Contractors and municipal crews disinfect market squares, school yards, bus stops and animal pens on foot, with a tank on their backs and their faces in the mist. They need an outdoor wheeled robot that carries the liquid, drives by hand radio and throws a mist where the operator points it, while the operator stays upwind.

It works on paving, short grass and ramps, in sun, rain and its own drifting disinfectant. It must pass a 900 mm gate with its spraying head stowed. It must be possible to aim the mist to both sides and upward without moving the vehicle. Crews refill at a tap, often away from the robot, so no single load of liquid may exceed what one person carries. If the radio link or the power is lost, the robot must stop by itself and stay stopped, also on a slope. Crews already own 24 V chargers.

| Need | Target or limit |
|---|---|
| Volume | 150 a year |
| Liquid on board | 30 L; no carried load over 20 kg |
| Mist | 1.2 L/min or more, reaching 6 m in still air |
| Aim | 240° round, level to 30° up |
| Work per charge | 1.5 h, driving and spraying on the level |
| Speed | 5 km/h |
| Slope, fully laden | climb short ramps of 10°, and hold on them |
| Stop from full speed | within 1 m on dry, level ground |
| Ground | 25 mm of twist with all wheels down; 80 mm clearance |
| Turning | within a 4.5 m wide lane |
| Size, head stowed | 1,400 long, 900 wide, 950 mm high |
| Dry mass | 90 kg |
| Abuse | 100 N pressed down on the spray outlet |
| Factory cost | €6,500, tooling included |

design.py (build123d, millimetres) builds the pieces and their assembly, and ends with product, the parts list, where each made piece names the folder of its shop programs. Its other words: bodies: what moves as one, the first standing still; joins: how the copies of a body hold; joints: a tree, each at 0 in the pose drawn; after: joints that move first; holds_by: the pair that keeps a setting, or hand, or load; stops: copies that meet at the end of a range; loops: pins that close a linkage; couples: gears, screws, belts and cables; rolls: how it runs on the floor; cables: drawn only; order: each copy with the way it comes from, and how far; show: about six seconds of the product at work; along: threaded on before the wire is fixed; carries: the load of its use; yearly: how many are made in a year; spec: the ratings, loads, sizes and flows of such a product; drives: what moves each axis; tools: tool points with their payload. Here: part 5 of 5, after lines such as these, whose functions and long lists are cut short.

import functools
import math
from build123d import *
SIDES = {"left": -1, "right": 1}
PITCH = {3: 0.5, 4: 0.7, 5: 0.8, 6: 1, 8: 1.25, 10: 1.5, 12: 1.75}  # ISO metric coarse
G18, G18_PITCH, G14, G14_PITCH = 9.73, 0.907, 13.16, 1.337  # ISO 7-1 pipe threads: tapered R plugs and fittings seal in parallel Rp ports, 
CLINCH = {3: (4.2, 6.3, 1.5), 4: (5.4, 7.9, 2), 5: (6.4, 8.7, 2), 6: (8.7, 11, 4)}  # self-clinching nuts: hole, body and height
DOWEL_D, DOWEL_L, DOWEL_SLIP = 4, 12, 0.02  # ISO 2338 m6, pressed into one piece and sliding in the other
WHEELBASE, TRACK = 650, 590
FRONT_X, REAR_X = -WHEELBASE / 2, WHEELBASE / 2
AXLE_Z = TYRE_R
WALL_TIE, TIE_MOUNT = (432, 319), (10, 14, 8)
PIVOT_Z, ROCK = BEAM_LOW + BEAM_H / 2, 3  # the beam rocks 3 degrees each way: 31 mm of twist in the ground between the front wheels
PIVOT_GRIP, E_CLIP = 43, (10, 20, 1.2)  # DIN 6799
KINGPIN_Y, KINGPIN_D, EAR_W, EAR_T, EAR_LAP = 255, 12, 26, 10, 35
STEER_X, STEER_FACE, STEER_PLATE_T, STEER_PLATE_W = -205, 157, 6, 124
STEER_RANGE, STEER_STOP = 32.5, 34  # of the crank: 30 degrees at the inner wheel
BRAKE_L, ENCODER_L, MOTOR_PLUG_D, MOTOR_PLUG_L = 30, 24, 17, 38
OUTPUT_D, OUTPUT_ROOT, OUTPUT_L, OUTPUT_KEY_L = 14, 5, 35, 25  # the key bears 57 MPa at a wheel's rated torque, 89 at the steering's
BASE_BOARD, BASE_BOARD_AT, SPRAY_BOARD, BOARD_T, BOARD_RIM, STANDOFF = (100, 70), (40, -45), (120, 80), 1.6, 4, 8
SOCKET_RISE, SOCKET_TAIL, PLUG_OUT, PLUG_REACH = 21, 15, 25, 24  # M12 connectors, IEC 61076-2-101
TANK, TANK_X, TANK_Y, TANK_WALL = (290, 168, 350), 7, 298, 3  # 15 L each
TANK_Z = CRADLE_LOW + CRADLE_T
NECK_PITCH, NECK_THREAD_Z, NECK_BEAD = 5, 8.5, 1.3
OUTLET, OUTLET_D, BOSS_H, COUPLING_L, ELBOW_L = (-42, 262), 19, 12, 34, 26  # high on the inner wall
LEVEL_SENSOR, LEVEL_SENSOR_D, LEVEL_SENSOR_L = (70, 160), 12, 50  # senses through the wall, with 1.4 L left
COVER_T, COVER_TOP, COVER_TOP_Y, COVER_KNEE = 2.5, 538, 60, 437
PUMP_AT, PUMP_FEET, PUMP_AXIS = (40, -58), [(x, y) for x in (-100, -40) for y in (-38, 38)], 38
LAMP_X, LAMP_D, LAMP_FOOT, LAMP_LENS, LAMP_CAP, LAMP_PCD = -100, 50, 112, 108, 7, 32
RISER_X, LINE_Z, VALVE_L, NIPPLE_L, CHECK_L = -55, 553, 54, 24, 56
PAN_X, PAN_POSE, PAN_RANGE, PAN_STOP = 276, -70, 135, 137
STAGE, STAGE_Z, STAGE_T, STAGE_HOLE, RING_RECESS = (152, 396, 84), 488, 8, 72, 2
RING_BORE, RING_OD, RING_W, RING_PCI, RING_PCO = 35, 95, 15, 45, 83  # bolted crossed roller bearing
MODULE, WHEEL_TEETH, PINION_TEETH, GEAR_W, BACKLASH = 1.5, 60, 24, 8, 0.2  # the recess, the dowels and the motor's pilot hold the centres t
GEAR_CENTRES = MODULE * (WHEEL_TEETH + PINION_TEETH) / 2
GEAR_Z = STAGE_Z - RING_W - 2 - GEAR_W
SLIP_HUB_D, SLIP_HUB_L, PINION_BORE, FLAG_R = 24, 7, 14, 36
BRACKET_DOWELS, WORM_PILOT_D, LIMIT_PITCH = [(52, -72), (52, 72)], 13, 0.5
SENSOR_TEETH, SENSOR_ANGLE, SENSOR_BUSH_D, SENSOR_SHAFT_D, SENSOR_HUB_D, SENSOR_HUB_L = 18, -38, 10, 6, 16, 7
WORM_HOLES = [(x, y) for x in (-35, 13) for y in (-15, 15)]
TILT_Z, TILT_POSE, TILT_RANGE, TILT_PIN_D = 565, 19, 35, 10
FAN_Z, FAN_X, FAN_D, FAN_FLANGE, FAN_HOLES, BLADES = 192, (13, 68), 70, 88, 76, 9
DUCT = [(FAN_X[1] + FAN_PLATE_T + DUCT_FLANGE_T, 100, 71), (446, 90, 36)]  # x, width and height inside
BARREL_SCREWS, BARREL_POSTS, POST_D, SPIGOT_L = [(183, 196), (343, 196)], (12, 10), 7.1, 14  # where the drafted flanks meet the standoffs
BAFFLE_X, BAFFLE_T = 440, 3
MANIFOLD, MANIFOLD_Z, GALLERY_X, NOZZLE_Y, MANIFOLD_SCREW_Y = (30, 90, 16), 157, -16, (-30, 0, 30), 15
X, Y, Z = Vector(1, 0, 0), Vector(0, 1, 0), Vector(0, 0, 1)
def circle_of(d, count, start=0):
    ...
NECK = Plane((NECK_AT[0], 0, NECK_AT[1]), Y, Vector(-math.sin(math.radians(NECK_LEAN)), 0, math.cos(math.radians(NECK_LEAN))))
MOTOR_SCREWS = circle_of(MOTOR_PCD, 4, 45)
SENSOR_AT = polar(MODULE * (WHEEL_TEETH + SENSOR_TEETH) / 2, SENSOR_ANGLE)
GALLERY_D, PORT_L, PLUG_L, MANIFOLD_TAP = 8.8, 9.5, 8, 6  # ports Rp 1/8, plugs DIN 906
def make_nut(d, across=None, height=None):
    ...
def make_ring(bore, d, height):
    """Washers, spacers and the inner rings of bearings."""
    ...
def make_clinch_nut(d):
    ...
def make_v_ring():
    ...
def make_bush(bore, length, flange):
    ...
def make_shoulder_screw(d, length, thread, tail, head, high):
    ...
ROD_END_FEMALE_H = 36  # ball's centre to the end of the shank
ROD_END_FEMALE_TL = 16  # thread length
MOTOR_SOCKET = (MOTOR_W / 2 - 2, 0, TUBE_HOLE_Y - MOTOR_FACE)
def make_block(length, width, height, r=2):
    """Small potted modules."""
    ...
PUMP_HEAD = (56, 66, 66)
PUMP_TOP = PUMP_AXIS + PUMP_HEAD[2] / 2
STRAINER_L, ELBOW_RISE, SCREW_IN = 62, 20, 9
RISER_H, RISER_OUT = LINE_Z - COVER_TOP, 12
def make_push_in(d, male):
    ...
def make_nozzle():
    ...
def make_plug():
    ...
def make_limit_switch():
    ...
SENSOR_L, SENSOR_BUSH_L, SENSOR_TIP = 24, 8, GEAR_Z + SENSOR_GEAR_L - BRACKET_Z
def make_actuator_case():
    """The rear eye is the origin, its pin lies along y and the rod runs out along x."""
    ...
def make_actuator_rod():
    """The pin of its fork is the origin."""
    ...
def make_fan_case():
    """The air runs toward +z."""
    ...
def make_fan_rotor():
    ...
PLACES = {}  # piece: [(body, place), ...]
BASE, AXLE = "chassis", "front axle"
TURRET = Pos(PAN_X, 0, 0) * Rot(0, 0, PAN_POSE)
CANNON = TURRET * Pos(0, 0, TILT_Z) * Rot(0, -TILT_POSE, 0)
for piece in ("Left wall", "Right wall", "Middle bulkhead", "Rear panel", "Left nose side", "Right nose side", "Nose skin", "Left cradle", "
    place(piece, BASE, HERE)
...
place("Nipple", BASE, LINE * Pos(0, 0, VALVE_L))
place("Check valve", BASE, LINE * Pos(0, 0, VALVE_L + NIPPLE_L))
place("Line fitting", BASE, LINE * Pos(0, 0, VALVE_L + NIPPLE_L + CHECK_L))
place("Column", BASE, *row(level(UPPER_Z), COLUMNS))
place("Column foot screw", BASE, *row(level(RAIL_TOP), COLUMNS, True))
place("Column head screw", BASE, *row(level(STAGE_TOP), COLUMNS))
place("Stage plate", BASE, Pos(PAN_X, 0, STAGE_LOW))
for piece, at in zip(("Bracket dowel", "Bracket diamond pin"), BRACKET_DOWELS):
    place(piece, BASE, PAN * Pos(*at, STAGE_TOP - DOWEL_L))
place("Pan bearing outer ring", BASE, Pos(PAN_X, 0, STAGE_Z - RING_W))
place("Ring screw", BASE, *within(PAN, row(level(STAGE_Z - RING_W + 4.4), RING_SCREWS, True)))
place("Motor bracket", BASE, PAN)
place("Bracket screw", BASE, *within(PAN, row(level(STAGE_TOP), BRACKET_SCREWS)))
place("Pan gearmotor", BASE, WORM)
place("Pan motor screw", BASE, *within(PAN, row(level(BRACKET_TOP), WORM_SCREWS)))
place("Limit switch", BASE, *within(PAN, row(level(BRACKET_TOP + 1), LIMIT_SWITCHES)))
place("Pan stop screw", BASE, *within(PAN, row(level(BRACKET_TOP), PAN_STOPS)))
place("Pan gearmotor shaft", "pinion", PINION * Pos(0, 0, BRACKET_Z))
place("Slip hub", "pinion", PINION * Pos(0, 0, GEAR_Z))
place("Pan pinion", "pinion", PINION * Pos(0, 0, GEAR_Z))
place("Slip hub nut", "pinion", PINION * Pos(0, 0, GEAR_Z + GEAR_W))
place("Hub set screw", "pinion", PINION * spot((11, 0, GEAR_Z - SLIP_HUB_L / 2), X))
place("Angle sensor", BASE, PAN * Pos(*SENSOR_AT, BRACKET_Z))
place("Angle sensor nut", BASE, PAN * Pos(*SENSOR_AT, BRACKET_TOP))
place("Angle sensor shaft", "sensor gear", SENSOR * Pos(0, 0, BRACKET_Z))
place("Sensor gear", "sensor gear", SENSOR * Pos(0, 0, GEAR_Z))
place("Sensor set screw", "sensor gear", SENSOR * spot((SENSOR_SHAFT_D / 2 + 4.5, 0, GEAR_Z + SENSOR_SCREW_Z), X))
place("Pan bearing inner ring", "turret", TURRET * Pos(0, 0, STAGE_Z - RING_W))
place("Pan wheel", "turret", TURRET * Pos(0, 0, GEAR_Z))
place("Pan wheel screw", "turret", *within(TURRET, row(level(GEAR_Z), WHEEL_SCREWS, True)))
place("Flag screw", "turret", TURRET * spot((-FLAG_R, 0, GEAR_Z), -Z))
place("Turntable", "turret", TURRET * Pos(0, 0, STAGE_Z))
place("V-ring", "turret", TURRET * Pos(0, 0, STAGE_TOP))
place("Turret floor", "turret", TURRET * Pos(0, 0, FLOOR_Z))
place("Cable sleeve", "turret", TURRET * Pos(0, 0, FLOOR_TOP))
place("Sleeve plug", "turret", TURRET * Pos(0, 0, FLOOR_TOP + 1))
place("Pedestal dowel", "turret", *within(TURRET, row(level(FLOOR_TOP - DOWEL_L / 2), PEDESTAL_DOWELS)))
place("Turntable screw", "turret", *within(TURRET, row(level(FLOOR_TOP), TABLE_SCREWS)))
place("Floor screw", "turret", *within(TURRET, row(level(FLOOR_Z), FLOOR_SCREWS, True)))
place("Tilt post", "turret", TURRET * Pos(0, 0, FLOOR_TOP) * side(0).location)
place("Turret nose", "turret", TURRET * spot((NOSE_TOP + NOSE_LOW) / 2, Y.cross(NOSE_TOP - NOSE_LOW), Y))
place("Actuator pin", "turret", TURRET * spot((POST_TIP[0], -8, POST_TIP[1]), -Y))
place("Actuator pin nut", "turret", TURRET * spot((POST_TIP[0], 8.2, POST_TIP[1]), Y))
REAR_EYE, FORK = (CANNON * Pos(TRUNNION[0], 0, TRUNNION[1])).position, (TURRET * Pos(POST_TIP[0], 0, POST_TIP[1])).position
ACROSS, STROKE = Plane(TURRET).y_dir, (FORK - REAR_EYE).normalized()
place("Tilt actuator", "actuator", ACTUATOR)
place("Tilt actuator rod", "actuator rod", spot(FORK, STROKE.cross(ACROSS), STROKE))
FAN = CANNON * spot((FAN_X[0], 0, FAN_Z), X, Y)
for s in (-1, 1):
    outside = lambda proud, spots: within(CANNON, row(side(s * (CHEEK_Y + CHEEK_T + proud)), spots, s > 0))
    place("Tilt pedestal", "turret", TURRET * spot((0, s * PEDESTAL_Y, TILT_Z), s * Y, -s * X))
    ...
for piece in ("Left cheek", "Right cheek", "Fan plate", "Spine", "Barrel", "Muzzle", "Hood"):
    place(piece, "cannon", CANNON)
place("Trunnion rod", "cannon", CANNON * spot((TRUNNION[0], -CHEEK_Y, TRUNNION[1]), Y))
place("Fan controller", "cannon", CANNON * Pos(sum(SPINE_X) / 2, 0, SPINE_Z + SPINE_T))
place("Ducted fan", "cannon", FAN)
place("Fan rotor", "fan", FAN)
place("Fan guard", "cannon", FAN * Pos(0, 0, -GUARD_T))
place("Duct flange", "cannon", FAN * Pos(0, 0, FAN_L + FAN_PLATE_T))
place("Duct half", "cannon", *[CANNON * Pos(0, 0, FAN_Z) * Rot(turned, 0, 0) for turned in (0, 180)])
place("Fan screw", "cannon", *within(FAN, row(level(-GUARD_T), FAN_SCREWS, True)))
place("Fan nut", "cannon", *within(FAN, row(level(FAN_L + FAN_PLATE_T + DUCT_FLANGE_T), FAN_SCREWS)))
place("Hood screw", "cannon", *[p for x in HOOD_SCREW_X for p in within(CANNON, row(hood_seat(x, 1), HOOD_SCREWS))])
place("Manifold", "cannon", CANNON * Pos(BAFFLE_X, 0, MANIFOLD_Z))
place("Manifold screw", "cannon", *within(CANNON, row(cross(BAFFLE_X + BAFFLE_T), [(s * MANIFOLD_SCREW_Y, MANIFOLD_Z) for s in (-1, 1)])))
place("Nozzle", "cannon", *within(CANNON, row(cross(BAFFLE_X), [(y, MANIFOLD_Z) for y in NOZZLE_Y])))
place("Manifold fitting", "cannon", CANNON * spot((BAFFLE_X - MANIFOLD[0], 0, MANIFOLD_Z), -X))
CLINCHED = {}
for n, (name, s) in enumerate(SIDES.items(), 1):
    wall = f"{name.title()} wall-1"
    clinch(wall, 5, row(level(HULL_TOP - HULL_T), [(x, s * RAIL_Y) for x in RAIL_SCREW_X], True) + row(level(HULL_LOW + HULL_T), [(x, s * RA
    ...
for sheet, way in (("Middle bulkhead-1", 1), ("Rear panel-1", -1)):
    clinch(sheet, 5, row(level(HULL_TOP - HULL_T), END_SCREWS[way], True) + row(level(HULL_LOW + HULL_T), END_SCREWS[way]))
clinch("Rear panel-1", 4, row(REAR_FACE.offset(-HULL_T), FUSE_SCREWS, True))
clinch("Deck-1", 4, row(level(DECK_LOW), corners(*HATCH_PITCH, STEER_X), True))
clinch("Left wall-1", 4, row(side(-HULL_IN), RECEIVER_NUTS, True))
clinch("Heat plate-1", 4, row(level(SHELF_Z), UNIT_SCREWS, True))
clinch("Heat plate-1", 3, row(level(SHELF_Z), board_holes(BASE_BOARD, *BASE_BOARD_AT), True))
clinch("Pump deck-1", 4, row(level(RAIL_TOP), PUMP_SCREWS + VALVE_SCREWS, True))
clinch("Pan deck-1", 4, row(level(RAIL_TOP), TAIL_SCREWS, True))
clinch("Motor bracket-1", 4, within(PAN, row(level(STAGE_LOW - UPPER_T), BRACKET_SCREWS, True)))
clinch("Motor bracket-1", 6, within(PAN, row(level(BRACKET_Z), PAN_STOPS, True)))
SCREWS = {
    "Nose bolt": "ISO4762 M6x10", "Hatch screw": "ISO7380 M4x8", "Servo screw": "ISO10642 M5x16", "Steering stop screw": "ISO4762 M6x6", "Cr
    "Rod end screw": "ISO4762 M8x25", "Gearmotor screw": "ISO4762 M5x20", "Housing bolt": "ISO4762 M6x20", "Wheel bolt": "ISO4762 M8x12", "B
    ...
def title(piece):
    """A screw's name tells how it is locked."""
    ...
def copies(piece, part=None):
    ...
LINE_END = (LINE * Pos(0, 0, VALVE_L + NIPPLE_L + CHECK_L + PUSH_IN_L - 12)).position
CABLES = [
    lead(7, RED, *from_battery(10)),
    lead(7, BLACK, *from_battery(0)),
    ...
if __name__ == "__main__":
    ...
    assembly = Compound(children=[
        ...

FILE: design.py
        *copies("Angle sensor nut", make_nut(SENSOR_BUSH_D, 13, 2.5)),  # Angle sensor nut
        *copies("Limit switch", make_limit_switch()),  # Limit switch
        *copies("V-ring", make_v_ring()),  # V-ring
        *copies("Tilt bush", make_bush(TILT_PIN_D, 10, 18)),  # Tilt bush
        *copies("Tilt actuator", make_actuator_case()),  # Tilt actuator
        *copies("Tilt actuator rod", make_actuator_rod()),  # Tilt actuator rod
        *copies("Actuator pin", make_shoulder_screw(8, 16.2, 6, 11, 13, 5.5)),  # Actuator pin
        *copies("Actuator pin nut", make_nut(6, 10, 7)),  # Actuator pin nut
        *copies("Green LED module", make_block(18, 16, 4)),  # Green LED module
        *copies("Fan controller", make_block(70, 36, 14)),  # Fan controller
        *copies("Ducted fan", make_fan_case()),  # Ducted fan
        *copies("Fan rotor", make_fan_rotor()),  # Fan rotor
        *copies("Fan nut", make_nut(4, 7, 5)),  # Fan nut
        *copies("Rear barrel standoff", make_ring(4, POST_D, BARREL_POSTS[0])),  # Rear barrel standoff
        *copies("Front barrel standoff", make_ring(4, POST_D, BARREL_POSTS[1])),  # Front barrel standoff
        *copies("Manifold plug", make_plug()),  # Manifold plug
        *copies("Nozzle", make_nozzle()),  # Nozzle
        *copies("Manifold fitting", make_push_in(G18, 6)),  # Manifold fitting
        *copies("Clinch nut M3", make_clinch_nut(3)),  # Clinch nut M3
        *copies("Clinch nut M4", make_clinch_nut(4)),  # Clinch nut M4
        *copies("Clinch nut M5", make_clinch_nut(5)),  # Clinch nut M5
        *copies("Clinch nut M6", make_clinch_nut(6)),  # Clinch nut M6
        *copies("Nose bolt"),  # Nose bolt, thread lock
        *copies("Hatch screw"),  # Hatch screw, thread lock
        *copies("Servo screw"),  # Servo screw, thread lock
        *copies("Steering stop screw"),  # Steering stop screw, thread lock
        *copies("Crank screw"),  # Crank screw, thread lock
        *copies("Arm screw"),  # Arm screw, thread lock
        *copies("Rod end screw"),  # Rod end screw, thread lock
        *copies("Gearmotor screw"),  # Gearmotor screw, thread lock
        *copies("Housing bolt"),  # Housing bolt, thread lock
        *copies("Wheel bolt"),  # Wheel bolt, thread lock
        *copies("Belly pan screw"),  # Belly pan screw, thread lock
        *copies("Strap screw"),  # Strap screw, thread lock
        *copies("Heat plate screw"),  # Heat plate screw, thread lock
        *copies("Unit screw"),  # Unit screw, thread lock
        *copies("Base board screw"),  # Base board screw, thread lock
        *copies("Receiver box screw"),  # Receiver box screw, locking patch
        *copies("Receiver lid screw"),  # Receiver lid screw
        *copies("Rail screw"),  # Rail screw, thread lock
        *copies("Deck screw"),  # Deck screw, thread lock
        *copies("Bar screw"),  # Bar screw, thread lock
        *copies("Hanger screw"),  # Hanger screw, thread lock
        *copies("Stay screw"),  # Stay screw
        *copies("Arch screw"),  # Arch screw, thread lock
        *copies("Lattice screw"),  # Lattice screw, thread lock
        *copies("Cradle bolt"),  # Cradle bolt, thread lock
        *copies("Cover screw"),  # Cover screw, thread lock
        *copies("Pump screw"),  # Pump screw, thread lock
        *copies("Spray box screw"),  # Spray box screw
        *copies("Spray board screw"),  # Spray board screw
        *copies("Spray lid screw"),  # Spray lid screw
        *copies("Tail plate screw"),  # Tail plate screw, thread lock
        *copies("Lamp screw"),  # Lamp screw, thread lock
        *copies("Column foot screw"),  # Column foot screw, thread lock
        *copies("Column head screw"),  # Column head screw, thread lock
        *copies("Ring screw"),  # Ring screw, thread lock
        *copies("Bracket screw"),  # Bracket screw, thread lock
        *copies("Pan motor screw"),  # Pan motor screw, thread lock
        *copies("Pan stop screw"),  # Pan stop screw, thread lock
        *copies("Hub set screw"),  # Hub set screw, thread lock
        *copies("Pan wheel screw"),  # Pan wheel screw, thread lock
        *copies("Flag screw"),  # Flag screw, thread lock
        *copies("Turntable screw"),  # Turntable screw, thread lock
        *copies("Floor screw"),  # Floor screw, thread lock
        *copies("Shell screw"),  # Shell screw, thread lock
        *copies("Tilt pin screw"),  # Tilt pin screw, thread lock
        *copies("Lens screw"),  # Lens screw, locking patch
        *copies("Spine screw"),  # Spine screw, thread lock
        *copies("Fan plate screw"),  # Fan plate screw, thread lock
        *copies("Barrel screw"),  # Barrel screw, locking patch
        *copies("Trunnion screw"),  # Trunnion screw, thread lock
        *copies("Fan screw"),  # Fan screw
        *copies("Hood screw"),  # Hood screw, thread lock
        *copies("Manifold screw"),  # Manifold screw, locking patch
        *copies("Deck end screw"),  # Deck end screw, thread lock
        *copies("Tank stop screw"),  # Tank stop screw, thread lock
        *copies("Sensor set screw"),  # Sensor set screw, thread lock
        *copies("Fuse box screw"),  # Fuse box screw, locking patch
        *copies("Wall tie screw"),  # Wall tie screw, locking patch
        *copies("Cover tie screw"),  # Cover tie screw, locking patch
        *copies("Valve screw"),  # Valve screw, locking patch
        *copies("Loop clamp screw"),  # Loop clamp screw, locking patch
    ])


def names(piece, body=None):
    return [f"{title(piece)}-{k + 1}" for k, (owner, _) in enumerate(PLACES[piece]) if body is None or owner == body]


def half(piece, s):
    """The copies on one side of the robot."""
    return [name for name, (_, where) in zip(names(piece), PLACES[piece]) if where.position.Y * s > 0]


def axis_of(name):
    piece, _, number = name.rpartition("-")
    return Plane(PLACES[piece.partition(",")[0]][int(number) - 1][1]).z_dir


def plain(vector):
    return [round(v, 6) for v in vector]


def put(what, way=None, travel=60, **more):
    """One step; without a way, it is the first."""
    step = {"put": [what] if isinstance(what, str) else list(what), **more}
    return step if way is None else {**step, "from": plain(way), "travel": travel}


def fit(what, travel=40, sense=1):
    """Screws, nuts, inserts and the like come along their own axes."""
    ways = {}
    for name in names(what) if isinstance(what, str) else what:
        ways.setdefault(tuple(plain(axis_of(name) * sense)), []).append(name)
    return [put(some, way, travel) for way, some in ways.items()]


def dropped(piece):
    """Hammer nuts drop into the groove and turn a quarter."""
    return [put(name, axis_of(name), 15, turn={"at": plain(where.position), "axis": plain(axis_of(name)), "angle": 90}) for name, (_, where) in zip(names(piece), PLACES[piece])]


def group(name, way, travel, *steps):
    """Built aside, then put in as one."""
    return [{"group": name, "steps": [one for step in steps for one in (step if isinstance(step, list) else [step])]}, put("@" + name, way, travel)]


def barrel_standoffs(n):
    return [f"{end} barrel standoff-{n}" for end in ("Rear", "Front")]


def nutted(sheet, way=None, travel=60, *more):
    """A sheet, after its nuts have been pressed in."""
    return group(sheet.lower(), way, travel, put(sheet), fit(CLINCHED[sheet], 8), *more)


def corner_steps(name, s):
    n, out = 1 if s < 0 else 2, s * Y
    front, rear, knuckle = f"{name} front wheel", f"{name} rear wheel", f"{name} knuckle"
    bearing = lambda kind, k: [f"{kind} bearing inner ring-{2 * n - 1 + k}", f"{kind} bearing outer ring-{2 * n - 1 + k}"]
    key, along = axis_of(f"Hub key-{n}"), axis_of(f"Tie rod-{n}")
    rod_end = lambda k: [f"Rod end-{2 * n - 1 + k}", f"Rod end ball-{2 * n - 1 + k}"]
    return [
        *group(f"{name} cartridge", out, 230, put(f"Axle housing-{n}"),
               group(f"{name} shaft", out, 120, put(f"Wheel shaft-{n}"), put(bearing("Rear", 0), -out), put(bearing("Rear", 1), out, 100), put(f"Hub key-{n}", key, 15)),
               put(f"Rear circlip-{n}", out, 80), put(f"Shaft seal-{n}", out, 80),
               group(f"{name} gearmotor", -out, 50, put([f"Drive gearmotor-{n}", f"Drive gearmotor output-{n}"]), put(names("Gearbox key", rear), key, 15)), fit(half("Gearmotor screw", s))),
        *fit(half("Housing bolt", s)), *fit(half("Motor plug", s)), put(f"Rear hub-{n}", out, 80), *fit(names("Axle washer", rear)), *fit(names("Axle nut", rear)),
        *group(f"{name} steering knuckle", out, 120, put(f"Knuckle-{n}"), put(f"Steering arm-{n}", -Z), fit(names("Arm screw", knuckle)), fit(names("Kingpin bush", knuckle))),
        put(f"Kingpin shim-{n}", X, 40), put(f"Kingpin-{n}", Z, 100), put(f"Kingpin nut-{n}", -Z, 30),
        *group(f"{name} link", along, 260, put(f"Tie rod-{n}"), put(f"Jam nut-{2 * n - 1}", -along), put(f"Jam nut-{2 * n}", along), put(rod_end(0), -along), put(rod_end(1), along)),
        put(half("Rod end spacer", s), X, 20), *fit(half("Rod end washer", s), 8), *fit(half("Rod end screw", s), 28),
        *group(f"{name} hub", out, 80, put(f"Front hub-{n}"), put(bearing("Front", 0), out), put(f"Bearing spacer-{n}", out), put(bearing("Front", 1), out), put(f"Front circlip-{n}", out)),
        *fit(names("Axle washer", knuckle)), *fit(names("Axle nut", knuckle))]


def wheel_steps(name, s):
    return [step for wheel in (f"{name} front wheel", f"{name} rear wheel") for step in (put(names("Tyre", wheel) + names("Rim", wheel), s * Y, 150), *fit(names("Wheel bolt", wheel)))]


def cradle_steps(name, s):
    n = 1 if s < 0 else 2
    return [*fit(half("Tank stop", s)), *fit(half("Tank stop screw", s)), put(f"Hanger plate-{n}", s * Y, 250), *fit(half("Hanger screw", s)),
            *group(f"{name} cradle", s * Y, 280, put(f"{name.title()} cradle-1"), fit(half("Level sensor", s), 20, -1)), *fit(half("Cradle bolt", s)), *fit(half("Stay screw", s)), *fit(half("Cradle nut", s), 15),
            put(f"Arch plate-{n}", -X), *fit(half("Arch washer", s), 20), *fit(half("Arch screw", s)), *fit(half("Lattice screw", s))]


def tank_steps(name, s):
    n = 1 if s < 0 else 2
    return group(f"{name} tank", Z, 450, put(f"{name.title()} tank-1"), fit(half("Tank boss", s)), fit(half("Tank coupling", s)),
                 put(f"Filler cap-{n}", NECK.z_dir, 15, lead=NECK_PITCH, at=plain(PLACES["Filler cap"][n - 1][1].position)))


JET, FORWARD = Plane(CANNON).x_dir, Plane(TURRET).x_dir
ORDER = [
    put("Middle bulkhead-1"), *fit(CLINCHED["Middle bulkhead-1"], 8), put("Steering plate-1", -X), *nutted("Front bulkhead-1", -X), *nutted("Left wall-1", -Y), *nutted("Rear panel-1", X), put(names("Shelf bar"), Y),
    *nutted("Right wall-1", Y), put("Axle tube-1", Y, 420), *fit("Axle end plate"),
    *group("nose", -X, 100, put("Nose skin-1"), put("Left nose side-1", -Y), put(names("Pivot plate"), Y, 170), put("Right nose side-1", Y), fit("Slide pad", 10),
           group("beam", -Z, 100, put("Front beam-1"), put("Pivot boss-1", X), put(names("Kingpin ear")[::2], -Z), put(names("Kingpin ear")[1::2], Z), fit("Pivot bush")), fit("Pivot pin", 60), put("Pivot clip-1", -Z, 70)),
    *fit("Nose bolt"),
    *fit("Bulkhead gland", 12), *fit("Bulkhead gland nut", 15),
    *group("servo", Z, 220, put(["Steering servo-1", "Steering servo output-1"]), put(names("Gearbox key", "crank"), X, 15)), *fit("Servo screw"), *fit("Steering stop screw"),
    put("Steering crank-1", -Z), *fit("Crank washer"), *fit("Crank screw"),
    *[step for name, s in SIDES.items() for step in corner_steps(name, s)],
    *[put(f"Wall tie mount-{n}", path=[plain(-s * Y * 45), plain(-X * 40), plain(Z * 60)]) for n, s in enumerate((-1, 1), 1)], *fit("Wall tie screw"),
    *fit(["Emergency stop button-1"], 60), *[step for piece in ("Start button", "Main switch", "Voltmeter", "Charge socket", "Vent", "Fuse box") for step in fit(piece, 60)],
    *fit(names("Panel nut")[:-1], 50), *fit("Socket nut", 25), put("Vent nut-1", path=[plain(-X * 35), plain(-Y * 30), plain(-Z * 100)]), *fit("Socket cap"), *fit("Fuse box screw"),
    *group("electrics", -Z, 220, put("Heat plate-1"), fit(CLINCHED["Heat plate-1"], 8), fit("Servo driver"), fit("Contactor"), fit("Shunt regulator"), fit("Unit screw"), fit("Standoff"), fit("Base board"), fit("Base board screw")), *fit("Heat plate screw"),
    *fit("Hull gasket", 20), *fit("Limiter washer", 10),
    *group("battery tray", -Z, 150, put("Belly pan-1"), fit("Battery pad"), *[nutted(stop, Z) for stop in names("Battery stop")], fit("Battery"),
           *[nutted(strap, Z, 140) for strap in names("Battery strap")], fit("Strap sealing washer"), fit("Strap screw")), *fit("Belly pan screw"),
    *group("lid", Z, 40, put("Deck-1"), fit(CLINCHED["Deck-1"], 8), fit("Cable gland"), fit("Gland nut")), *fit("Deck end screw"), *fit("Rail spacer"), *fit("Rail"), *fit("Rail screw"), *fit("Servo hatch"), *fit("Hatch screw"),
    *fit("Receiver box"), *fit("Sealing washer"), *fit("Receiver box screw"), *fit("Radio receiver"), *fit("Receiver gasket"), *fit("Receiver lid"), *fit("Receiver socket"), *fit("Receiver lid screw"),
    *dropped("Rail nut"), *fit("Cross bar"), *fit("Bar screw"), *dropped("Arch nut"),
    *group("pump set", Z, 60, put("Pump deck-1"), fit(CLINCHED["Pump deck-1"], 8),
           group("pump with strainer", Z, 60, put("Pump-1"), fit("Pump fitting"), fit("Strainer"), fit("Suction elbow")), fit("Pump screw"), fit("Tank valves"), fit("Valve screw")),
    *group("pan set", Z, 60, put("Pan deck-1"), fit(CLINCHED["Pan deck-1"], 8), fit("Column"), fit("Column foot screw"),
           group("tail", X, 60, put("Tail plate-1"),
                 group("control box", X, 60, put("Spray box-1"), fit("Box socket", 30), fit("Box socket nut", 20), fit("Spray board"), fit("Spray board screw"), fit("Spray box gasket"), fit("Spray lid"), fit("Spray lid screw")),
                 fit("Spray box screw")), fit("Tail plate screw"),
           group("stage", Z, 90, put("Stage plate-1"), fit("Bracket dowel"), fit("Bracket diamond pin"),
                 put(["Pan bearing outer ring-1", "Pan bearing inner ring-1"], -Z), fit("Ring screw"), put("Pan wheel-1", -Z), fit("Pan wheel screw"), fit("Flag screw"),
                 group("pan drive", -Z, 50, put("Motor bracket-1"), fit(CLINCHED["Motor bracket-1"], 8), put(["Pan gearmotor-1", "Pan gearmotor shaft-1"], -Z), fit("Pan motor screw"), fit("Slip hub"), fit("Hub set screw", 12), fit("Pan pinion"), fit("Slip hub nut"),
                       put(["Angle sensor-1", "Angle sensor shaft-1"], -Z), fit("Angle sensor nut"), fit("Sensor gear"), fit("Sensor set screw", 6),
                       fit("Pan stop screw"), fit("Limit switch", 30, -1)), fit("Bracket screw")), fit("Column head screw")),
    *fit("Deck screw"), *fit("Loop clamp"), *fit("Loop clamp screw"), *fit("Box plug", 15),
    *[step for name, s in SIDES.items() for step in cradle_steps(name, s)],
    *group("covering", Z, 200, put("Cover-1"), put(["Lamp foot-1", "Lamp lens-1", "Lamp cap-1"], Z), fit("Lamp screw"), fit(["Emergency stop button-2"], 60), fit(names("Panel nut")[-1:], 50), fit("Cover tie mount", 10), fit("Cover tie screw"),
           group("line", Z, 40, put("Riser-1"), put(["Valve body-1", "Valve handle-1"], X), fit("Nipple"), fit("Check valve"), fit("Line fitting")), fit("Riser nut")), *fit("Cover screw"),
    *[step for name, s in SIDES.items() for step in tank_steps(name, s)],
    *group("table", Z, 40, put("Turntable-1"), put("V-ring-1", -Z)),
    *group("yoke", Z, 40, put("Turret floor-1"), fit("Pedestal dowel"), put([*names("Tilt pedestal"), "Tilt post-1"], Z), fit("Floor screw"), fit("Tilt bush")), *fit("Cable sleeve", 60), *fit("Turntable screw"), *fit("Sleeve plug"),
    *group("gun", Z, 150, put("Fan plate-1"), fit(CLINCHED["Fan plate-1"], 8), put(["Ducted fan-1", "Fan rotor-1"], -JET), put("Fan guard-1", -JET),
           group("duct", JET, 60, put("Duct flange-1"), put("Duct half-1", JET), put("Duct half-2", JET)), fit("Fan screw", 80), fit("Fan nut", 15),
           nutted("Left cheek-1", -ACROSS, 60, *fit(barrel_standoffs(1), 15, -1)), put("Trunnion rod-1", ACROSS), put("Trunnion sleeve-1", ACROSS, 140), put(["Tilt actuator-1", "Tilt actuator rod-1"], ACROSS, 120), put("Trunnion sleeve-2", ACROSS, 80),
           nutted("Right cheek-1", ACROSS, 60, *fit(barrel_standoffs(2), 15, -1)), fit("Fan plate screw"), fit("Trunnion screw"),
           group("tray", JET, 100, put("Spine-1"), fit(CLINCHED["Spine-1"], 8), fit("Fan controller")), fit("Spine screw"),
           group("snout", JET, 340, put("Barrel-1"),
                 group("mouth", JET, 40, put("Muzzle-1"), group("spray head", -JET, 120, put("Manifold-1"), fit("Manifold plug", 15), fit("Manifold fitting")), fit("Manifold screw"), fit("Nozzle", 60))),
           fit("Barrel screw")),
    *fit("Tilt pin"), *fit("Tilt pin screw"), *fit("Actuator pin", 90), *fit("Actuator pin nut", 70),
    *[step for n, s in ((1, -1), (2, 1)) for step in group(f"light {n}", s * ACROSS, 20, put(f"Green lens-{n}"), put(f"Green LED module-{n}", -s * ACROSS, 10))], *fit("Lens screw"),
    *group("turret shell", FORWARD, 260, put("Turret nose-1"), put("Turret side-1", -ACROSS), put("Turret side-2", ACROSS)), *fit("Shell screw"), put("Hood-1", JET, 760), *fit("Hood screw"),
    *[step for name, s in SIDES.items() for step in wheel_steps(name, s)]]


def thread(d, start, end, pitch=None, male=False):
    return {"male": male, "d": d, "pitch": pitch or PITCH[d], "from": list(start), "to": list(end)}


def along_z(d, z0, z1, pitch=None, male=False, spots=((0, 0),)):
    return [thread(d, (x, y, z0), (x, y, z1), pitch, male) for x, y in spots]


def made(material, finish, *pieces, **more):
    return {piece: {"folder": piece.lower().replace(" ", "_"), "material": material, "finish": finish, **more} for piece in pieces}


def unit(name, material, finish, grams, threads=None, **more):
    return {"bought": name, "material": material, "finish": finish, "grams": grams, **({"threads": threads} if threads else {}), **more}


STEEL, STAINLESS, SHEET_ALU, ALU = "mild steel S235", "stainless steel 304", "aluminium 5052-H32", "aluminium 6061-T6"
GREEN = "#2fe6b4 plastic"
WHEEL_NAME = "tubeless wheel, tyre 13 x 5.00-6 on a steel rim with three bolts, 135 kg"
DRIVE_NAME = "brushless gear motor 24 V 200 W 3000 rpm with encoder and spring-applied brake 1 N m, planetary gearbox 30:1, 16 N m, 60 mm flange"
SERVO_NAME = "servo gearmotor 24 V 200 W with absolute encoder, planetary gearbox 50:1, 25 N m, 60 mm flange, IP65"
ROD_END_NAME = "female rod end M8, right-hand, bore 8, 10 kN"
PUMP_NAME = "diaphragm pump 24 V 60 W, 7 bar, 3 L/min, with bypass, suppression and rubber feet"
LAMP_NAME = "LED tower lamp 50 mm, green, 24 V 2 W, IP65"
VALVE_NAME = "mini ball valve Rp1/4, stainless, PTFE seats"
RING_NAME = "bolted crossed roller bearing 35 x 95 x 15, static 22.3 kN"
WORM_NAME = "worm gear motor 24 V 10 rpm, 3.5 N m, 58 x 40, shaft 8 mm, with encoder and suppression"
ACTUATOR_NAME = "electric linear actuator 24 V, 750 N, 1500 N static, 10 mm/s, stroke 50, 170 between the pins when in, self-locking, with potentiometer, end switches and suppression, IP65"
FAN_NAME = "ducted fan 70 mm with brushless motor, 24 V 450 W, 28000 rpm"
SENSOR_NAME = "absolute angle sensor for three turns, contactless, 5 V, 22 mm, bush M10 x 0.75, shaft 6 mm, IP67"
pipe = lambda z0, z1, male=False: along_z(G14, z0, z1, G14_PITCH, male)
hammer_nut = unit("hammer nut for profile 20, slot 6, M5, steel", "mild steel", "zinc steel", 1, along_z(5, 1.3, -3.1))
gland_nut = unit("gland nut M16 x 1.5", "PA6", "black plastic", 1.5, along_z(16, 0, 5, 1.5))
tie_mount = unit("cable tie mount with M4 insert", "PA6", "black plastic", 2, along_z(4, 0, TIE_MOUNT[2]))
plain_bush = unit("flanged plain bush 12 x 14 x 15, flange 20, plastic", "filled pa6 with solid lubricant", "dark grey plastic", 1.1)
foam_seal = unit("EPDM foam seal 3 x 3, cut to length and glued to a ring", "foam", "black rubber", 1)
push_in = unit("push-in fitting R1/4 taper, sealant-coated, for 8 mm hose", "stainless steel 316", "stainless steel", 20, pipe(0, -SCREW_IN, True))
panel_thread = along_z(22, 0, -13, 1.5, True)
WETTED = ("Valve screw", "Pump screw", "Manifold screw", "Barrel screw", "Hood screw", "Shell screw", "Lens screw", "Cover screw", "Cover tie screw", "Lamp screw")  # by the liquid or its mist
screw_finish = lambda piece: "stainless steel" if piece in WETTED else "black zinc steel" if piece in ("Wheel bolt", "Lattice screw") else "zinc steel"

PIECES = {
    **made(STEEL, "#c4c6c6 paint", "Left wall", "Right wall", "Front bulkhead", "Middle bulkhead", "Rear panel", "Shelf bar", "Steering plate", "Axle tube", "Axle end plate"),
    **made(STEEL, "#16181b paint", "Left nose side", "Right nose side", "Nose skin", "Front beam", "Kingpin ear", "Pivot boss", "Pivot plate"),
    **made(STEEL, "zinc steel", "Steering arm", "Battery strap", "Battery stop", "Bearing spacer"),
    **made("steel C45", "zinc steel", "Knuckle", "Wheel shaft", "Front hub", "Rear hub", "Pan wheel", "Pan pinion", "Sensor gear"),
    **made("stainless steel 303", "stainless steel", "Tie rod", "Tilt pin"),
    **made("alloy steel 42CrMo4", "zinc steel", "Trunnion rod"),
    **made("aluminium 7075-T6", "aluminium", "Steering crank"),
    **made(ALU, "aluminium", "Axle housing", "Hanger plate", "Arch plate", "Column", "Stage plate", "Turntable", "Turret floor", "Trunnion sleeve"),
    **made(ALU, "black anodised aluminium", "Tilt pedestal", "Tilt post"),
    **made("aluminium 6063-T6", "aluminium", "Rail", "Cross bar"),
    **made(SHEET_ALU, "aluminium", "Heat plate", "Pump deck", "Pan deck", "Motor bracket", "Left cheek", "Right cheek", "Fan plate"),
    **made(SHEET_ALU, "#2a2c30 paint", "Deck", "Servo hatch", "Belly pan", "Tank stop"),
    **made(SHEET_ALU, "white paint", "Cover", "Tail plate"),
    **made(SHEET_ALU, "#7d7470 paint", "Left cradle", "Right cradle"),
    **made(STAINLESS, "stainless steel", "Turret side", "Turret nose", "Hood", "Fan guard"),
    **made(SHEET_ALU, "black anodised aluminium", "Spine", "Duct half", "Duct flange"),
    **made("HDPE", "white plastic", "Left tank", "Right tank"),
    **made("ASA", "#121214 plastic", "Barrel", "Muzzle"),
    **made("PA12", "#121214 paint", "Spray box"),
    **made("PA12", "#c4c6c6 paint", "Receiver box"),
    **made("ASA", "#c4c6c6 plastic", "Receiver lid", "Spray lid"),
    **made("acrylic", GREEN, "Green lens"),
    **made("stainless steel 316", "stainless steel", "Manifold"),
    **made("foam", "black rubber", "Battery pad", "Hull gasket"),
    **made("FR4", "green", "Base board", "Spray board"),
    "Tyre": unit(WHEEL_NAME, "rubber NR", "black rubber", 2000),
    "Rim": unit(WHEEL_NAME, "mild steel", "#111111 paint", 1100),
    "Drive gearmotor": unit(DRIVE_NAME, "aluminium", "black paint", 2580, along_z(5, 0, -12, spots=MOTOR_SCREWS) + [thread(MOTOR_PLUG_D, MOTOR_SOCKET, (MOTOR_SOCKET[0] - 10, *MOTOR_SOCKET[1:]), 1)]),
    "Motor plug": unit("keyed hybrid plug M17 for phases, encoder and brake", "zinc alloy", "nickel", 35, along_z(MOTOR_PLUG_D, 0, -9, 1, True)),
    "Drive gearmotor output": unit(DRIVE_NAME, "steel", "steel", 90),
    "Steering servo": unit(SERVO_NAME, "aluminium", "black paint", 2250, along_z(5, 0, -12, spots=MOTOR_SCREWS)),
    "Steering servo output": unit(SERVO_NAME, "steel", "steel", 90, along_z(5, OUTPUT_L, OUTPUT_L - 12)),
    "Gearbox key": unit("parallel key DIN6885 A 5 x 5 x 25, steel C45", "steel C45", "bright steel", 4.7),
    "Hub key": unit("parallel key DIN6885 A 6 x 6 x 28, steel C45", "steel C45", "bright steel", 7.5),
    "Crank washer": unit("shaft end washer 5.3 x 20 x 2", "steel", "zinc steel", 4.6),
    "Kingpin": unit("shoulder screw ISO7379 12 x 70, M10", "alloy steel", "zinc steel", 88, along_z(10, -70, -86, male=True)),
    "Kingpin nut": {"bought": "ISO7040 M10"}, "Jam nut": {"bought": "ISO4035 M8"}, "Axle nut": {"bought": "ISO7040 M12"}, "Cradle nut": {"bought": "ISO7040 M5"},
    "Axle washer": unit("thick hardened washer 13 x 27 x 5", "steel C45", "zinc steel", 17),
    "Kingpin shim": unit("shim ring 12 x 18 x 0.5, steel, DIN 988", "steel", "bright steel", 0.55), "Rod end washer": {"bought": "ISO7089 M8"},
    "Kingpin bush": plain_bush, "Pivot bush": plain_bush,
    "Pivot pin": unit("hardened and ground hinge pin 12 f7, grip 43, with head and groove for an E-clip, stainless", "stainless steel 420", "ground steel", 46),
    "Pivot clip": {"bought": f"DIN6799 {E_CLIP[0]}", "finish": "stainless steel"},
    "Slide pad": unit("bronze-backed sliding strip with a PTFE face, 20 x 40 x 1", "phosphor bronze", "bronze", 6),
    "Bracket dowel": {"bought": f"ISO2338 {DOWEL_D}x{DOWEL_L}"}, "Pedestal dowel": {"bought": f"ISO2338 {DOWEL_D}x{DOWEL_L}"},
    "Bracket diamond pin": unit("hardened diamond locating pin, head 3.96 x 4, slip-in shank 3.98 x 8", "tool steel", "ground steel", 1),
    "Rod end": unit(ROD_END_NAME, "zinc steel", "zinc steel", 32.7, along_z(8, -ROD_END_FEMALE_H, ROD_END_FEMALE_TL - ROD_END_FEMALE_H)),
    "Rod end spacer": unit("rod end spacer 8.2 x 11 x 2.5", "stainless steel", "stainless steel", 0.8),
    "Rod end ball": unit(ROD_END_NAME, "bearing steel", "chrome", 10.3),
    "Front bearing inner ring": {"bought": "BEARING 6004"}, "Front bearing outer ring": {"bought": "BEARING 6004"},
    "Rear bearing inner ring": {"bought": "BEARING 6005"}, "Rear bearing outer ring": {"bought": "BEARING 6005"},
    "Front circlip": unit("bore circlip DIN 472 42 x 1.75, groove 44.5 x 1.85", "stainless spring steel", "stainless steel", 5.4, flexible=True),
    "Rear circlip": unit("bore circlip DIN 472 47 x 1.75, groove 49.5 x 1.85", "stainless spring steel", "stainless steel", 6.1, flexible=True),
    "Shaft seal": unit("rotary shaft seal 35 x 47 x 7, type AS, nbr", "rubber NBR", "black rubber", 12),
    "Battery": unit("lithium battery pack 24 V 50 Ah with protection board, thermistor and a keyed 120 A plug", "ABS", "#24456e plastic", 7000),
    "Servo driver": unit("brushless servo driver 24 V, 10 A, 30 A peak, CAN", "aluminium", "black anodised aluminium", 280),
    "Contactor": unit("DC contactor 100 A, coil 24 V 4 W with suppressor diode, and an auxiliary contact 2 A", "PA6", "black plastic", 260),
    "Fuse box": unit("panel fuse box with gasket and sealed lid, IP67: 60 A main fuse, six blade fuses on a bus, two separate ways, one with a diode, and a negative bus", "PA6", "black plastic", 190),
    "Shunt regulator": unit("shunt regulator for a 24 V bus with its braking resistor, clamps at 31 V, 300 W for 5 s", "aluminium", "black anodised aluminium", 160),

    "Limiter washer": unit("aluminium spacer washer 5.3 x 10 x 2", "aluminium", "aluminium", 0.3), "Strap sealing washer": {"bought": "NYLON M4"},
    "Wall tie mount": tie_mount, "Cover tie mount": tie_mount,
    "Standoff": unit("male-female hexagon standoff M3 x 8 + 6, 5.5 across flats, brass", "brass", "brass", 1.78, along_z(3, -0.75, -6, male=True) + along_z(3, STANDOFF, STANDOFF - 6)),
    "Bulkhead gland": {"bought": "GLAND M16", "finish": "black plastic"}, "Bulkhead gland nut": gland_nut,
    "Box socket": unit("keyed panel socket M12 with O-ring and pigtail, IP67", "brass", "nickel", 12, along_z(16, 0, -SOCKET_TAIL, 1.5, True) + along_z(12, 13, 4, 1, True)),
    "Box socket nut": unit("panel nut M16 x 1.5", "brass", "nickel", 3, along_z(16, 0, 3, 1.5)),
    "Box plug": unit("angled plug M12, moulded on its leads, IP67", "TPU", "black plastic", 12, along_z(12, 4, 13.5, 1)),
    "Emergency stop button": unit("emergency stop button 22 mm, 40 mm head, twist release, 1 NC, with sealed contact block, IP67", "PA6", "red plastic", 50, panel_thread),
    "Start button": unit("push button 22 mm, 1 NO, 3 A, IP67", "PA6", "green plastic", 30, panel_thread),
    "Main switch": unit("battery isolator switch 22 mm, 48 V 100 A, IP67", "PA6", "black plastic", 90, panel_thread),
    "Voltmeter": unit("panel voltmeter 22 mm, 5 to 60 V, IP65", "PC", "black plastic", 20, panel_thread),
    "Charge socket": unit("circular panel socket M16, 3 pins, 10 A, IP67", "zinc alloy", "nickel", 14, along_z(16, 0, -13, 1, True) + along_z(16, 10, 3, 1, True)),
    "Socket cap": unit("sealing screw cap M16 x 1 with tether", "PA6", "black plastic", 3, along_z(16, 0, 8, 1)),
    "Vent": unit("membrane vent M16 x 1.5, IP67", "PA6", "black plastic", 3, along_z(16, 0, -10, 1.5, True)), "Vent nut": gland_nut,
    "Panel nut": unit("panel nut M22 x 1.5", "PA6", "grey plastic", 3, along_z(22, 0, 6, 1.5)),
    "Socket nut": unit("panel nut M16 x 1", "brass", "nickel", 3, along_z(16, 0, 3, 1)),
    "Receiver gasket": foam_seal, "Spray box gasket": foam_seal, "Sealing washer": {"bought": "NYLON M4"},
    "Radio receiver": unit("radio receiver 2.4 GHz, 10 channels, 5 V, on adhesive foam", "ABS", "black plastic", 18),
    "Receiver socket": unit("snap-in panel socket, two sealed 4-pin ways", "PA6", "black plastic", 14),
    "Cable gland": {"bought": "GLAND M16", "finish": "black plastic"},
    "Gland nut": gland_nut,
    "Rail spacer": unit("aluminium round spacer M5 x 6, plain, outside 14", "aluminium", "black anodised aluminium", 2.1),
    "Rail nut": hammer_nut, "Arch nut": hammer_nut, "Arch washer": {"bought": "ISO7089 M5"},
    "Filler cap": unit("vented screw cap 36 mm with liner", "PP", "white plastic", 9),
    "Tank boss": unit("spin-weld boss Rp1/4 for a 19 mm hole", "HDPE", "white plastic", 6, pipe(BOSS_H, -5)),
    "Tank coupling": unit("self-closing quick coupling R1/4 taper, sealant-coated, FKM seals, with hose barb and a swivelling plug for 10 mm hose", "PP", "black plastic", 20, pipe(0, -SCREW_IN, True)),
    "Tank valves": unit("twin solenoid valve 24 V 2 x 5 W, normally closed, direct acting, 4 mm seats, FKM, push-in ends for 10 mm hose, IP65", "PP", "black plastic", 240),
    "Level sensor": unit("capacitive level switch M12 x 1, flush, 4 mm, 24 V, PNP, IP67, with lock nut", "PBT", "black plastic", 18, along_z(LEVEL_SENSOR_D, 0, -LEVEL_SENSOR_L, 1, True)),
    "Pump": unit(PUMP_NAME, "PP", "black plastic", 650, [thread(G14, (0, PUMP_HEAD[1] / 2, PUMP_AXIS), (0, PUMP_HEAD[1] / 2 - 10, PUMP_AXIS), G14_PITCH), *pipe(PUMP_TOP, PUMP_TOP - 10)]),
    "Strainer": unit("line strainer R1/4 taper, sealant-coated, 80 mesh", "PP", "black plastic", 55, pipe(0, -SCREW_IN, True) + pipe(STRAINER_L, STRAINER_L - 10)),
    "Suction elbow": unit("swivelling push-in elbow R1/4 taper, sealant-coated, for 10 mm hose", "PP", "black plastic", 9, pipe(0, -SCREW_IN, True)),
    "Lamp foot": unit(LAMP_NAME, "aluminium", "aluminium", 160, along_z(4, 0, 9, spots=circle_of(LAMP_PCD, 3))), "Lamp lens": unit(LAMP_NAME, "PC", GREEN, 70), "Lamp cap": unit(LAMP_NAME, "aluminium", "aluminium", 20),
    "Riser": unit("bulkhead elbow with an R1/4 taper outlet, sealant-coated, push-in end for 8 mm hose", "stainless steel 316", "stainless steel", 80, pipe(0, -12, True) + [thread(G14, (RISER_OUT, 0, RISER_H), (RISER_OUT + SCREW_IN, 0, RISER_H), G14_PITCH, True)]),
    "Riser nut": unit("bulkhead nut G1/4", "stainless steel 316", "stainless steel", 5, pipe(0, 5)),
    "Valve body": unit(VALVE_NAME, "stainless steel 316", "stainless steel", 105, pipe(0, 10) + pipe(VALVE_L, VALVE_L - 10)), "Valve handle": unit(VALVE_NAME, "stainless steel 316", "#7a3226 paint", 25),
    "Nipple": unit("double nipple R1/4 taper, sealant-coated", "PP", "black plastic", 6, pipe(0, -SCREW_IN, True) + pipe(NIPPLE_L, NIPPLE_L + SCREW_IN, True)),
    "Check valve": unit("check valve Rp1/4, opens at 0.5 bar", "brass", "brass", 130, pipe(0, 10) + pipe(CHECK_L, CHECK_L - 10)),
    "Pump fitting": push_in, "Line fitting": push_in,
    "Pan bearing outer ring": unit(RING_NAME, "bearing steel", "ground steel", 371),
    "Pan bearing inner ring": unit(RING_NAME, "bearing steel", "ground steel", 249, along_z(4, RING_W, 0, spots=circle_of(RING_PCI, 8))),
    "Pan gearmotor": unit(WORM_NAME, "zinc alloy", "zinc alloy", 400, along_z(4, 0, -6, spots=WORM_HOLES)), "Pan gearmotor shaft": unit(WORM_NAME, "steel", "steel", 19),
    # The slip hub gives way at the gearmotor's rating, 9 N m of the turret, so that a push on the cannon doesn't strip the worm.
    "Slip hub": unit("friction torque limiter 24 mm, bore 8, 2 to 10 N m: hub with pad", "steel", "zinc steel", 34,
                     along_z(PINION_BORE, GEAR_W + 8, GEAR_W - 1, 1, True) + [thread(4, (SLIP_HUB_D / 2, 0, -SLIP_HUB_L / 2), (4, 0, -SLIP_HUB_L / 2))]),
    "Slip hub nut": unit("self-locking nut M14 x 1 of the torque limiter, with disc spring and pad, set to 3.5 N m", "steel", "zinc steel", 12, along_z(PINION_BORE, 0, 7, 1)),
    "Cable sleeve": unit("flanged nylon sleeve 28 x 30 x 54, flange 36", "PA6", "black plastic", 6),
    "Sleeve plug": unit("slit multi-hole sealing plug for a 28 mm bore", "rubber EPDM", "black rubber", 9),
    "Loop clamp": unit("nylon P-clip for a 25 mm bundle", "PA6", "black plastic", 3),
    "Angle sensor": unit(SENSOR_NAME, "aluminium", "black anodised aluminium", 28, along_z(SENSOR_BUSH_D, SENSOR_BUSH_L, 0, 0.75, True)), "Angle sensor shaft": unit(SENSOR_NAME, "stainless steel", "stainless steel", 8),
    "Angle sensor nut": unit("panel nut M10 x 0.75", "brass", "nickel", 1.5, along_z(SENSOR_BUSH_D, 0, 2.5, 0.75)),
    "Limit switch": unit("inductive limit switch M5 x 0.5, 1.5 mm, 24 V, PNP, with lock nut", "stainless steel", "stainless steel", 6, along_z(5, 0, -26, LIMIT_PITCH, True)),
    "V-ring": unit("V-ring seal VA 90", "rubber NBR", "black rubber", 12),
    "Tilt bush": unit("flanged plain bush 10 x 12 x 10, flange 18, plastic", "filled pa6 with solid lubricant", "dark grey plastic", 0.7),
    "Tilt actuator": unit(ACTUATOR_NAME, "aluminium", "black anodised aluminium", 640), "Tilt actuator rod": unit(ACTUATOR_NAME, "stainless steel", "stainless steel", 110),
    "Actuator pin": unit("shoulder screw ISO7379 8 x 16, M6", "alloy steel", "zinc steel", 13, along_z(6, -16.2, -27.2, male=True)), "Actuator pin nut": {"bought": "ISO7040 M6"},
    "Green LED module": unit("sealed LED module, green, 24 V 1 W, self-adhesive", "PC", GREEN, 4),
    "Fan controller": unit("potted brushless speed controller 24 V 60 A with lamp outputs, on thermal tape", "aluminium", "black anodised aluminium", 70),
    "Ducted fan": unit(FAN_NAME, "PA6-GF30", "black plastic", 230), "Fan rotor": unit(FAN_NAME, "PA6-GF30", "dark grey plastic", 30),
    "Fan nut": {"bought": "ISO10511 M4"}, "Rear barrel standoff": {"bought": f"STANDOFF M4x{BARREL_POSTS[0]}"}, "Front barrel standoff": {"bought": f"STANDOFF M4x{BARREL_POSTS[1]}"},
    "Manifold plug": unit("socket plug DIN 906 R1/8 taper, sealant-coated", "stainless steel 316", "stainless steel", 3.5, along_z(G18, 0, -PLUG_L, G18_PITCH, True)),
    "Nozzle": unit("hollow-cone nozzle R1/8 taper, sealant-coated, 0.5 L/min at 6 bar, with anti-drip valve", "stainless steel 316", "stainless steel", 18, along_z(G18, 0, -6, G18_PITCH, True)),
    "Manifold fitting": unit("push-in fitting R1/8 taper, sealant-coated, for 8 mm hose", "stainless steel 316", "stainless steel", 14, along_z(G18, 0, -6, G18_PITCH, True)),
    **{f"Clinch nut M{d}": {"bought": f"CLINCH M{d}"} for d in CLINCH},
    **{title(piece): {"bought": size + " A2" * (piece in WETTED), "finish": screw_finish(piece)} for piece, size in SCREWS.items()}}

BODIES = {BASE: []}
for piece, spots in PLACES.items():
    for copy, (body, _) in zip(names(piece), spots):
        BODIES.setdefault(body, []).append(copy)


def joined(how, some, others):
    return [[a, b, how] for a in some for b in others]


WALLS = ["Left wall-1", "Right wall-1"]
JOINS = [
    # MIG fillets
    *joined("weld", ["Front bulkhead-1", "Middle bulkhead-1", "Rear panel-1", "Axle tube-1", *names("Shelf bar")], WALLS), *joined("weld", ["Steering plate-1"], ["Front bulkhead-1", "Middle bulkhead-1"]),
    *joined("weld", names("Axle end plate"), ["Axle tube-1"]), *joined("weld", ["Nose skin-1", *names("Pivot plate")], ["Left nose side-1", "Right nose side-1"]),
    *joined("weld", [*names("Kingpin ear"), "Pivot boss-1"], ["Front beam-1"]),
    # TIG
    *joined("weld", names("Turret side"), ["Turret nose-1"]), *joined("weld", names("Duct half"), ["Duct flange-1"]), ["Duct half-1", "Duct half-2", "weld"],
    ["Muzzle-1", "Barrel-1", "glue"],
    *[[nut, sheet, "press"] for sheet, nuts in CLINCHED.items() for nut in nuts],
    *joined("press", names("Pivot bush"), ["Pivot boss-1"]),
    *[[pad, f"Pivot plate-{k // 2 + 1}", "glue"] for k, pad in enumerate(names("Slide pad"))], *joined("glue", names("Hull gasket"), WALLS),
    ["Bracket dowel-1", "Stage plate-1", "press"], ["Bracket diamond pin-1", "Stage plate-1", "glue"], *joined("press", names("Pedestal dowel"), ["Turret floor-1"]), ["Sleeve plug-1", "Cable sleeve-1", "press"],
    ["Receiver socket-1", "Receiver lid-1", "snap"], ["Cable sleeve-1", "Turret floor-1", "glue"],
    ["V-ring-1", "Turntable-1", "press"],  # stretched on, by more than is drawn
    ["Radio receiver-1", "Receiver box-1", "glue"], ["Fan controller-1", "Spine-1", "glue"], ["Battery pad-1", "Belly pan-1", "glue"]]
JOINTS, LOOPS = [], []
for n, (name, s) in enumerate(SIDES.items(), 1):
    knuckle, front, rear = f"{name} knuckle", f"{name} front wheel", f"{name} rear wheel"
    JOINS += [*joined("press", names("Kingpin bush", knuckle), [f"Knuckle-{n}"]), *joined("press", names("Front bearing outer ring", front), [f"Front hub-{n}"]),
              *joined("press", names("Rear bearing inner ring", rear), [f"Wheel shaft-{n}"]),
              [f"Shaft seal-{n}", f"Axle housing-{n}", "press"], [f"Tank boss-{n}", f"{name.title()} tank-1", "weld"], [f"{name.title()} tank-1", f"{name.title()} cradle-1", "rests"],
              *joined("press", barrel_standoffs(n), [f"{name.title()} cheek-1"]), [f"Tilt bush-{n}", f"Tilt pedestal-{n}", "press"], [f"Green LED module-{n}", f"Green lens-{n}", "glue"]]
    JOINTS += [{"name": f"{name} kingpin", "type": "hinge", "on": AXLE, "moves": knuckle, "at": [FRONT_X, s * KINGPIN_Y, AXLE_Z], "axis": [0, 0, 1]},
               {"name": f"{name} rod end", "type": "ball", "on": "crank", "moves": f"{name} tie rod", "at": plain(CRANK_BALLS[name]), "axis": plain(axis_of(f"Tie rod-{n}"))},
               {"name": front, "type": "hinge", "on": knuckle, "moves": front, "at": [FRONT_X, s * TRACK / 2, AXLE_Z], "axis": [0, -1, 0]},
               {"name": rear, "type": "hinge", "on": BASE, "moves": rear, "at": [REAR_X, s * TRACK / 2, AXLE_Z], "axis": [0, -1, 0]},
               {"name": f"{name} cap", "type": "screw", "on": BASE, "moves": f"{name} cap", "at": plain(PLACES["Filler cap"][n - 1][1].position), "axis": plain(NECK.z_dir), "pitch": NECK_PITCH,
                "range": [0, 900], "comes_out": True}]
    LOOPS.append({"between": [f"{name} tie rod", knuckle], "type": "ball", "at": plain(ARM_BALLS[name])})

NOZZLE_TIP, DUCT_MOUTH = (CANNON * Pos(BAFFLE_X + 24, 0, MANIFOLD_Z)).position, (CANNON * Pos(DUCT[-1][0] - 2, 0, FAN_Z)).position

product = {
    "name": "Outdoor disinfection spraying wheeled robot",
    "yearly": 150,
    "pieces": PIECES,
    "bodies": BODIES,
    "joins": JOINS,
    "joints": [
        {"name": "steer", "type": "hinge", "on": BASE, "moves": "crank", "at": [STEER_X, 0, STEER_FACE], "axis": [0, 0, -1], "range": [-STEER_RANGE, STEER_RANGE], "after": {"axle rock": 0}},
        {"name": "axle rock", "type": "hinge", "on": BASE, "moves": AXLE, "at": [FRONT_X, 0, PIVOT_Z], "axis": [1, 0, 0], "range": [-ROCK, ROCK], "holds_by": "load"},
        *JOINTS,
        {"name": "pan", "type": "hinge", "on": BASE, "moves": "turret", "at": [PAN_X, 0, STAGE_Z], "axis": [0, 0, 1], "range": [-PAN_RANGE - PAN_POSE, PAN_RANGE - PAN_POSE]},
        {"name": "pan pinion", "type": "hinge", "on": BASE, "moves": "pinion", "at": [PAN_X + GEAR_CENTRES, 0, GEAR_Z], "axis": [0, 0, 1]},
        {"name": "sensor gear", "type": "hinge", "on": BASE, "moves": "sensor gear", "at": [PAN_X + SENSOR_AT[0], SENSOR_AT[1], GEAR_Z], "axis": [0, 0, 1]},
        {"name": "tilt", "type": "hinge", "on": "turret", "moves": "cannon", "at": [PAN_X, 0, TILT_Z], "axis": plain(-ACROSS), "range": [-TILT_POSE, TILT_RANGE - TILT_POSE]},
        {"name": "trunnion", "type": "hinge", "on": "cannon", "moves": "actuator", "at": plain(REAR_EYE), "axis": plain(-ACROSS)},
        {"name": "stroke", "type": "slide", "on": "actuator", "moves": "actuator rod", "at": plain(FORK), "axis": plain(STROKE)},
        {"name": "fan", "type": "hinge", "on": "cannon", "moves": "fan", "at": plain(FAN.position), "axis": plain(JET)},
        {"name": "valve", "type": "hinge", "on": BASE, "moves": "valve handle", "at": [RISER_X + RISER_OUT + VALVE_L / 2, 0, LINE_Z], "axis": [0, 0, 1], "range": [0, 90], "holds_by": ["Valve handle-1", "Valve body-1"]}],
    "loops": [*LOOPS, {"between": ["actuator rod", "turret"], "at": plain(FORK), "axis": plain(ACROSS)}],
    "couples": [{"follows": "pan pinion", "drive": "pan", "ratio": -WHEEL_TEETH / PINION_TEETH, "between": ["Pan pinion-1", "Pan wheel-1"]},
                {"follows": "sensor gear", "drive": "pan", "ratio": -WHEEL_TEETH / SENSOR_TEETH, "between": ["Sensor gear-1", "Pan wheel-1"]}],
    "stops": [{"joint": "axle rock", "at": s * ROCK, "between": ["Front beam-1", f"{name.title()} nose side-1"]} for name, s in SIDES.items()],
    "rolls": {"along": [-1, 0, 0], "wheels": [[f"{name} {end} wheel", *names("Tyre", f"{name} {end} wheel")] for name in SIDES for end in ("front", "rear")]},
    "drives": [
        *[{"joint": f"{name} rear wheel", "by": [f"Drive gearmotor-{n}", f"Drive gearmotor output-{n}"], "rated": 16, "peak": 40, "speed": 570, "brake": True} for n, name in enumerate(SIDES, 1)],
        {"joint": "steer", "by": ["Steering servo-1", "Steering servo output-1"], "rated": 25, "peak": 50, "speed": 60},
        {"joint": "pan", "by": ["Pan gearmotor-1", "Pan gearmotor shaft-1"], "rated": 6, "peak": 8, "speed": 20},
        {"joint": "tilt", "by": ["Tilt actuator-1", "Tilt actuator rod-1"], "rated": 28, "peak": 55, "speed": 7},
        {"joint": "fan", "by": ["Ducted fan-1", "Fan rotor-1"], "rated": 0.13, "peak": 0.2, "speed": 168000}],
    "tools": [{"on": "Muzzle-1", "at": plain(NOZZLE_TIP), "payload_kg": 0},
              *[{"on": f"{name.title()} tank-1", "at": [TANK_X, s * TANK_Y, TANK_Z + TANK[2] / 2], "payload_kg": 15} for name, s in SIDES.items()]],
    "carries": [{"on": [f"{name.title()} tank-1"], "newtons": 150} for name in SIDES],
    "cables": CABLES,
    "order": ORDER,
    "show": [{"move": {"roll": 500, "axle rock": 0, "fan": 720}, "seconds": 1.2}, {"light": True, "seconds": 0.3}, {"move": {"steer": 28, "axle rock": 0, "pan": -60, "tilt": TILT_RANGE - TILT_POSE, "fan": 1440}, "seconds": 1.2},
             {"move": {"steer": -28, "axle rock": 0, "pan": 150, "tilt": -15, "fan": 2880}, "seconds": 2.2}, {"move": {"roll": 0, "steer": 0, "axle rock": 0, "pan": 0, "tilt": 0, "fan": 3600}, "seconds": 1.6}],
    "spec": {"size": [980, 780, None], "grams": 70000, "volts": 24, "watts": 650, "run_hours": 1.5, "use": "vehicle, outdoor",
             "loads": [{"on": "Muzzle-1", "newtons": 100, "way": [0, 0, -1], "at": plain(DUCT_MOUTH)}, {"in": "Manifold-1", "bar": 9}],
             "flows": [{"of": "air", "in": plain((FAN * Pos(25, 0, 3)).position), "out": plain(DUCT_MOUTH), "bore": 5},
                       {"of": "water", "bar": 6, "in": [RISER_X, 0, COVER_TOP - 20], "out": plain(LINE_END), "open": {"valve": 0}, "shut": {"valve": 90}, "bore": 5}]}}
